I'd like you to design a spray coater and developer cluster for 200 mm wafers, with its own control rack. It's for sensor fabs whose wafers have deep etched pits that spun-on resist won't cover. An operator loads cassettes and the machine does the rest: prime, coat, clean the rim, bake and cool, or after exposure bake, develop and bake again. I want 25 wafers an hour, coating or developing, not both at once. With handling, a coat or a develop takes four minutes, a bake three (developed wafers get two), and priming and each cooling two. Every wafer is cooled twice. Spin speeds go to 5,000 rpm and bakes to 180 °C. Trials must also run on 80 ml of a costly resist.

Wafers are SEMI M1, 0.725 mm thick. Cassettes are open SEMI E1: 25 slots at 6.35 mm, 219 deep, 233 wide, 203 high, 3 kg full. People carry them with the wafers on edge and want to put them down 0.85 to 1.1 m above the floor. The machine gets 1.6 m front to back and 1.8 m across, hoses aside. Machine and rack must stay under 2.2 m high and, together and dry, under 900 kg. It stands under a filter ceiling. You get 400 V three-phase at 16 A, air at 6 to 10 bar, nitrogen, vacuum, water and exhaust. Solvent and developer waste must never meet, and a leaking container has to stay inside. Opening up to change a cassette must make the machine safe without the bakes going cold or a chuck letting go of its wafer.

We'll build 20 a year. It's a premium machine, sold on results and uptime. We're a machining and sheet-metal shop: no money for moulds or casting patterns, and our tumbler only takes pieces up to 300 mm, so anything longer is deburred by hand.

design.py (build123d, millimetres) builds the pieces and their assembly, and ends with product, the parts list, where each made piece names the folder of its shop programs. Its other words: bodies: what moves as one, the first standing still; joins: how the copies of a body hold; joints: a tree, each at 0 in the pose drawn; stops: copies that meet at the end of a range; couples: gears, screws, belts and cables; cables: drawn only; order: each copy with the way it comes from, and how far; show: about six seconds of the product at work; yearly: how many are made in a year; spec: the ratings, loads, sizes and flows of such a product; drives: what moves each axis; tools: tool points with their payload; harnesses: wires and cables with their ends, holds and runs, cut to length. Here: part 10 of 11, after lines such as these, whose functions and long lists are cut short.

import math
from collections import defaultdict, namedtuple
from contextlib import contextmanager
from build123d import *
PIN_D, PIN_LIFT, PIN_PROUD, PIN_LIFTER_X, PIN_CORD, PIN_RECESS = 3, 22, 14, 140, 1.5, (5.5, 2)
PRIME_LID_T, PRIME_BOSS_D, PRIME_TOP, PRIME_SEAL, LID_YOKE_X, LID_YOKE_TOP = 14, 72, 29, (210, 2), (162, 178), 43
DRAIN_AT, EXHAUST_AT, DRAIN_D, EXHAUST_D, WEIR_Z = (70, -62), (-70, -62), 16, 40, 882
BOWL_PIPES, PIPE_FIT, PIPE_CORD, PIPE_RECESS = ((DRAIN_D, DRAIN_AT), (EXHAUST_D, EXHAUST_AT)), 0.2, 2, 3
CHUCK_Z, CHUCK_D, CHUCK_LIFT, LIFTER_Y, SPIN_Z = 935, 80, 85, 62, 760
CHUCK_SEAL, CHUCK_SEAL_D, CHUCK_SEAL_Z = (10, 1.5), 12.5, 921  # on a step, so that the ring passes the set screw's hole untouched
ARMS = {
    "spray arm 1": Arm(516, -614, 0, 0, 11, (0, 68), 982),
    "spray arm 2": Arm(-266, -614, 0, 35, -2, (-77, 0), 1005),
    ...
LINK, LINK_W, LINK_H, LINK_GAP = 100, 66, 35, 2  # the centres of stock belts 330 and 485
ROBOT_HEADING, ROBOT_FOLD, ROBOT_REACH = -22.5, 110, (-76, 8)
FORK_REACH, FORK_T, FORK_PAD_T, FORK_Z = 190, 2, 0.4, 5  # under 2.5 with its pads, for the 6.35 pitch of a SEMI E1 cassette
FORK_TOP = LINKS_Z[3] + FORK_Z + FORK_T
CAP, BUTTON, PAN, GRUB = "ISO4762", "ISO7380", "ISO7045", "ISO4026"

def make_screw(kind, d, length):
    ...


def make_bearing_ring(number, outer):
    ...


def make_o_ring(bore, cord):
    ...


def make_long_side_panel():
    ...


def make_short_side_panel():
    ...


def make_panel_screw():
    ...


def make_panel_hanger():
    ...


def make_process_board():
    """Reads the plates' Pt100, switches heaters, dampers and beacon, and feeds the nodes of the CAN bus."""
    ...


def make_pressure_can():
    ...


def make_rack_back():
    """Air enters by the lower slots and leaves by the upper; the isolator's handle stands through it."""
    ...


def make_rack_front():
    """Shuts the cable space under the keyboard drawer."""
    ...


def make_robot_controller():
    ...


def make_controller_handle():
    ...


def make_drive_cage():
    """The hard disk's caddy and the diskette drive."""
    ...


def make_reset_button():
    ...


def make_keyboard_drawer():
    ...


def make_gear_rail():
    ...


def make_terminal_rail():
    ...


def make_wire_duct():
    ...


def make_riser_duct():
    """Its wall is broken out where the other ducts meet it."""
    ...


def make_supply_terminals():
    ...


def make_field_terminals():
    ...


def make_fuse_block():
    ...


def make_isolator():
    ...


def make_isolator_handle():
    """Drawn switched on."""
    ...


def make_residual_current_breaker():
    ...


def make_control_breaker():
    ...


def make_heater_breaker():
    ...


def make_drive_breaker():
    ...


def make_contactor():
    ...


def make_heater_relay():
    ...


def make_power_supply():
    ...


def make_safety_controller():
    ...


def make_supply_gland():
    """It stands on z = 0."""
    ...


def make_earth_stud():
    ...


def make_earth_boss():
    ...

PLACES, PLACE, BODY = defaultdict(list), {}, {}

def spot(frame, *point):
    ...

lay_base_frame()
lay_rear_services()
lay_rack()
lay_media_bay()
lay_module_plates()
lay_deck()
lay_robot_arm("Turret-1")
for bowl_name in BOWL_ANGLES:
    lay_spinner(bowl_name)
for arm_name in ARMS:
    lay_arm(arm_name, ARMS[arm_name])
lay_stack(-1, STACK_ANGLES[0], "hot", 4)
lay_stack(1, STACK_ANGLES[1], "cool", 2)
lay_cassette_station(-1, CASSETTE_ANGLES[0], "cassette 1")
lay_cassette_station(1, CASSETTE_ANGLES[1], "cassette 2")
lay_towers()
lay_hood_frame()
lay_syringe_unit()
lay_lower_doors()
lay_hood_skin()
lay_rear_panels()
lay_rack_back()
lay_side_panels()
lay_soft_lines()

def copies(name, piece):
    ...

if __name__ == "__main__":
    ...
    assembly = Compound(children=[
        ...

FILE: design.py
        *copies("Drive cage", make_drive_cage()),  # Drive cage
        *copies("Reset button", make_reset_button()),  # Reset button
        *copies("Keyboard drawer", make_keyboard_drawer()),  # Keyboard drawer
        *copies("Rack front", make_rack_front()),  # Rack front
        *copies("Supply gland", make_supply_gland()),  # Supply gland
        *copies("Terminal rail", make_terminal_rail()),  # Terminal rail
        *copies("Gear rail", make_gear_rail()),  # Gear rail
        *copies("Riser duct", make_riser_duct()),  # Riser duct
        *copies("Wire duct", make_wire_duct()),  # Wire duct
        *copies("Supply terminals", make_supply_terminals()),  # Supply terminals
        *copies("Field terminals", make_field_terminals()),  # Field terminals
        *copies("Safety controller", make_safety_controller()),  # Safety controller
        *copies("Contactor", make_contactor()),  # Contactor
        *copies("Heater relay", make_heater_relay()),  # Heater relay
        *copies("Power supply", make_power_supply()),  # Power supply
        *copies("Fuse block", make_fuse_block()),  # Fuse block
        *copies("Isolator", make_isolator()),  # Isolator
        *copies("Isolator handle", make_isolator_handle()),  # Isolator handle
        *copies("Residual current breaker", make_residual_current_breaker()),  # Residual current breaker
        *copies("Control breaker", make_control_breaker()),  # Control breaker
        *copies("Drive breaker", make_drive_breaker()),  # Drive breaker
        *copies("Heater breaker", make_heater_breaker()),  # Heater breaker
        *copies("Process board", make_process_board()),  # Process board
        *copies("Earth stud", make_earth_stud()),  # Earth stud
        *copies("Earth boss", make_earth_boss()),  # Earth boss
        *copies("Robot controller", make_robot_controller()),  # Robot controller
        *copies("Controller handle", make_controller_handle()),  # Controller handle
        *copies("Rack back", make_rack_back()),  # Rack back
        *copies("Pressure can", make_pressure_can()),  # Pressure can
        *copies("Panel hanger", make_panel_hanger()),  # Panel hanger
        *copies("Panel screw", make_panel_screw()),  # Panel screw
        *copies("Long side panel", make_long_side_panel()),  # Long side panel

        *copies("Short side panel", make_short_side_panel()),  # Short side panel
        *copies("Bearing 6001 inner", make_bearing_ring("6001", outer=False)),  # Bearing 6001 inner
        *copies("Bearing 6001 outer", make_bearing_ring("6001", outer=True)),  # Bearing 6001 outer
        *copies("Bearing 6014 inner", make_bearing_ring("6014", outer=False)),  # Bearing 6014 inner
        *copies("Bearing 6014 outer", make_bearing_ring("6014", outer=True)),  # Bearing 6014 outer
        *copies("Bearing 6800 inner", make_bearing_ring("6800", outer=False)),  # Bearing 6800 inner
        *copies("Bearing 6800 outer", make_bearing_ring("6800", outer=True)),  # Bearing 6800 outer
        *copies("O-ring 10x1.5", make_o_ring(*CHUCK_SEAL)),  # O-ring 10x1.5
        *copies("O-ring 210x2", make_o_ring(*PRIME_SEAL)),  # O-ring 210x2
        *copies("O-ring 3x1.5", make_o_ring(PIN_D, PIN_CORD)),  # O-ring 3x1.5
        *copies("O-ring 16x2", make_o_ring(DRAIN_D, PIPE_CORD)),  # O-ring 16x2
        *copies("O-ring 40x2", make_o_ring(EXHAUST_D, PIPE_CORD)),  # O-ring 40x2
        *copies("O-ring 28x2", make_o_ring(28, 2)),  # O-ring 28x2
        *copies("Button screw M3x6", make_screw(BUTTON, 3, 6)),  # Button screw M3x6
        *copies("Button screw M3x8", make_screw(BUTTON, 3, 8)),  # Button screw M3x8
        *copies("Button screw M4x6", make_screw(BUTTON, 4, 6)),  # Button screw M4x6
        *copies("Button screw M4x10", make_screw(BUTTON, 4, 10)),  # Button screw M4x10
        *copies("Button screw M4x12", make_screw(BUTTON, 4, 12)),  # Button screw M4x12
        *copies("Button screw M4x16", make_screw(BUTTON, 4, 16)),  # Button screw M4x16
        *copies("Button screw M5x10", make_screw(BUTTON, 5, 10)),  # Button screw M5x10
        *copies("Button screw M5x12", make_screw(BUTTON, 5, 12)),  # Button screw M5x12
        *copies("Button screw M5x16", make_screw(BUTTON, 5, 16)),  # Button screw M5x16
        *copies("Button screw M5x20", make_screw(BUTTON, 5, 20)),  # Button screw M5x20
        *copies("Button screw M5x25", make_screw(BUTTON, 5, 25)),  # Button screw M5x25
        *copies("Button screw M6x50", make_screw(BUTTON, 6, 50)),  # Button screw M6x50
        *copies("Button screw M8x45", make_screw(BUTTON, 8, 45)),  # Button screw M8x45
        *copies("Button screw M8x50", make_screw(BUTTON, 8, 50)),  # Button screw M8x50
        *copies("Cap screw M3x10", make_screw(CAP, 3, 10)),  # Cap screw M3x10
        *copies("Cap screw M3x12", make_screw(CAP, 3, 12)),  # Cap screw M3x12
        *copies("Cap screw M3x16", make_screw(CAP, 3, 16)),  # Cap screw M3x16
        *copies("Cap screw M3x30", make_screw(CAP, 3, 30)),  # Cap screw M3x30
        *copies("Cap screw M4x10", make_screw(CAP, 4, 10)),  # Cap screw M4x10
        *copies("Cap screw M4x12", make_screw(CAP, 4, 12)),  # Cap screw M4x12
        *copies("Cap screw M4x16", make_screw(CAP, 4, 16)),  # Cap screw M4x16
        *copies("Cap screw M4x25", make_screw(CAP, 4, 25)),  # Cap screw M4x25
        *copies("Cap screw M4x60", make_screw(CAP, 4, 60)),  # Cap screw M4x60
        *copies("Cap screw M5x12", make_screw(CAP, 5, 12)),  # Cap screw M5x12
        *copies("Cap screw M5x16", make_screw(CAP, 5, 16)),  # Cap screw M5x16
        *copies("Cap screw M5x20", make_screw(CAP, 5, 20)),  # Cap screw M5x20
        *copies("Cap screw M5x30", make_screw(CAP, 5, 30)),  # Cap screw M5x30
        *copies("Cap screw M5x35", make_screw(CAP, 5, 35)),  # Cap screw M5x35
        *copies("Cap screw M5x65", make_screw(CAP, 5, 65)),  # Cap screw M5x65
        *copies("Cap screw M6x16", make_screw(CAP, 6, 16)),  # Cap screw M6x16
        *copies("Cap screw M6x20", make_screw(CAP, 6, 20)),  # Cap screw M6x20
        *copies("Cap screw M6x30", make_screw(CAP, 6, 30)),  # Cap screw M6x30
        *copies("Cap screw M6x35", make_screw(CAP, 6, 35)),  # Cap screw M6x35
        *copies("Cap screw M8x25", make_screw(CAP, 8, 25)),  # Cap screw M8x25
        *copies("Cap screw M8x100", make_screw(CAP, 8, 100)),  # Cap screw M8x100
        *copies("Set screw M4x5", make_screw(GRUB, 4, 5)),  # Set screw M4x5
        *copies("Set screw M4x6", make_screw(GRUB, 4, 6)),  # Set screw M4x6
        *copies("Set screw M5x6", make_screw(GRUB, 5, 6)),  # Set screw M5x6
        *copies("Set screw M5x12", make_screw(GRUB, 5, 12)),  # Set screw M5x12
        *copies("Set screw M5x16", make_screw(GRUB, 5, 16)),  # Set screw M5x16
        *copies("Pan screw M6x12", make_screw(PAN, 6, 12)),  # Pan screw M6x12
        *copies("Pan screw M6x25", make_screw(PAN, 6, 25)),  # Pan screw M6x25
    ])


def reaching(radius):
    """The reach joint's angle that puts the fork's wafer centre on a radius."""
    return round(math.degrees(math.acos((radius - FORK_REACH) / (4 * LINK))) - ROBOT_FOLD, 1)


def passage(medium, bar, bore, *mouths):
    """A flow between two points (copy, x, y, z); its valve or pump lies outside them."""
    inlet, outflow = (spot(PLACE[copy], *at) for copy, *at in mouths)
    return {"of": medium, "bar": bar, "in": inlet, "out": outflow, "bore": bore}


HANDOVER = CHUCK_Z + CHUCK_LIFT - FORK_TOP
SWEEPS = {name: sum(arm.sweep) for name, arm in ARMS.items() if name != "edge arm"}

product = {
    "name": "Wafer spray coater and developer cluster",
    "yearly": 20,
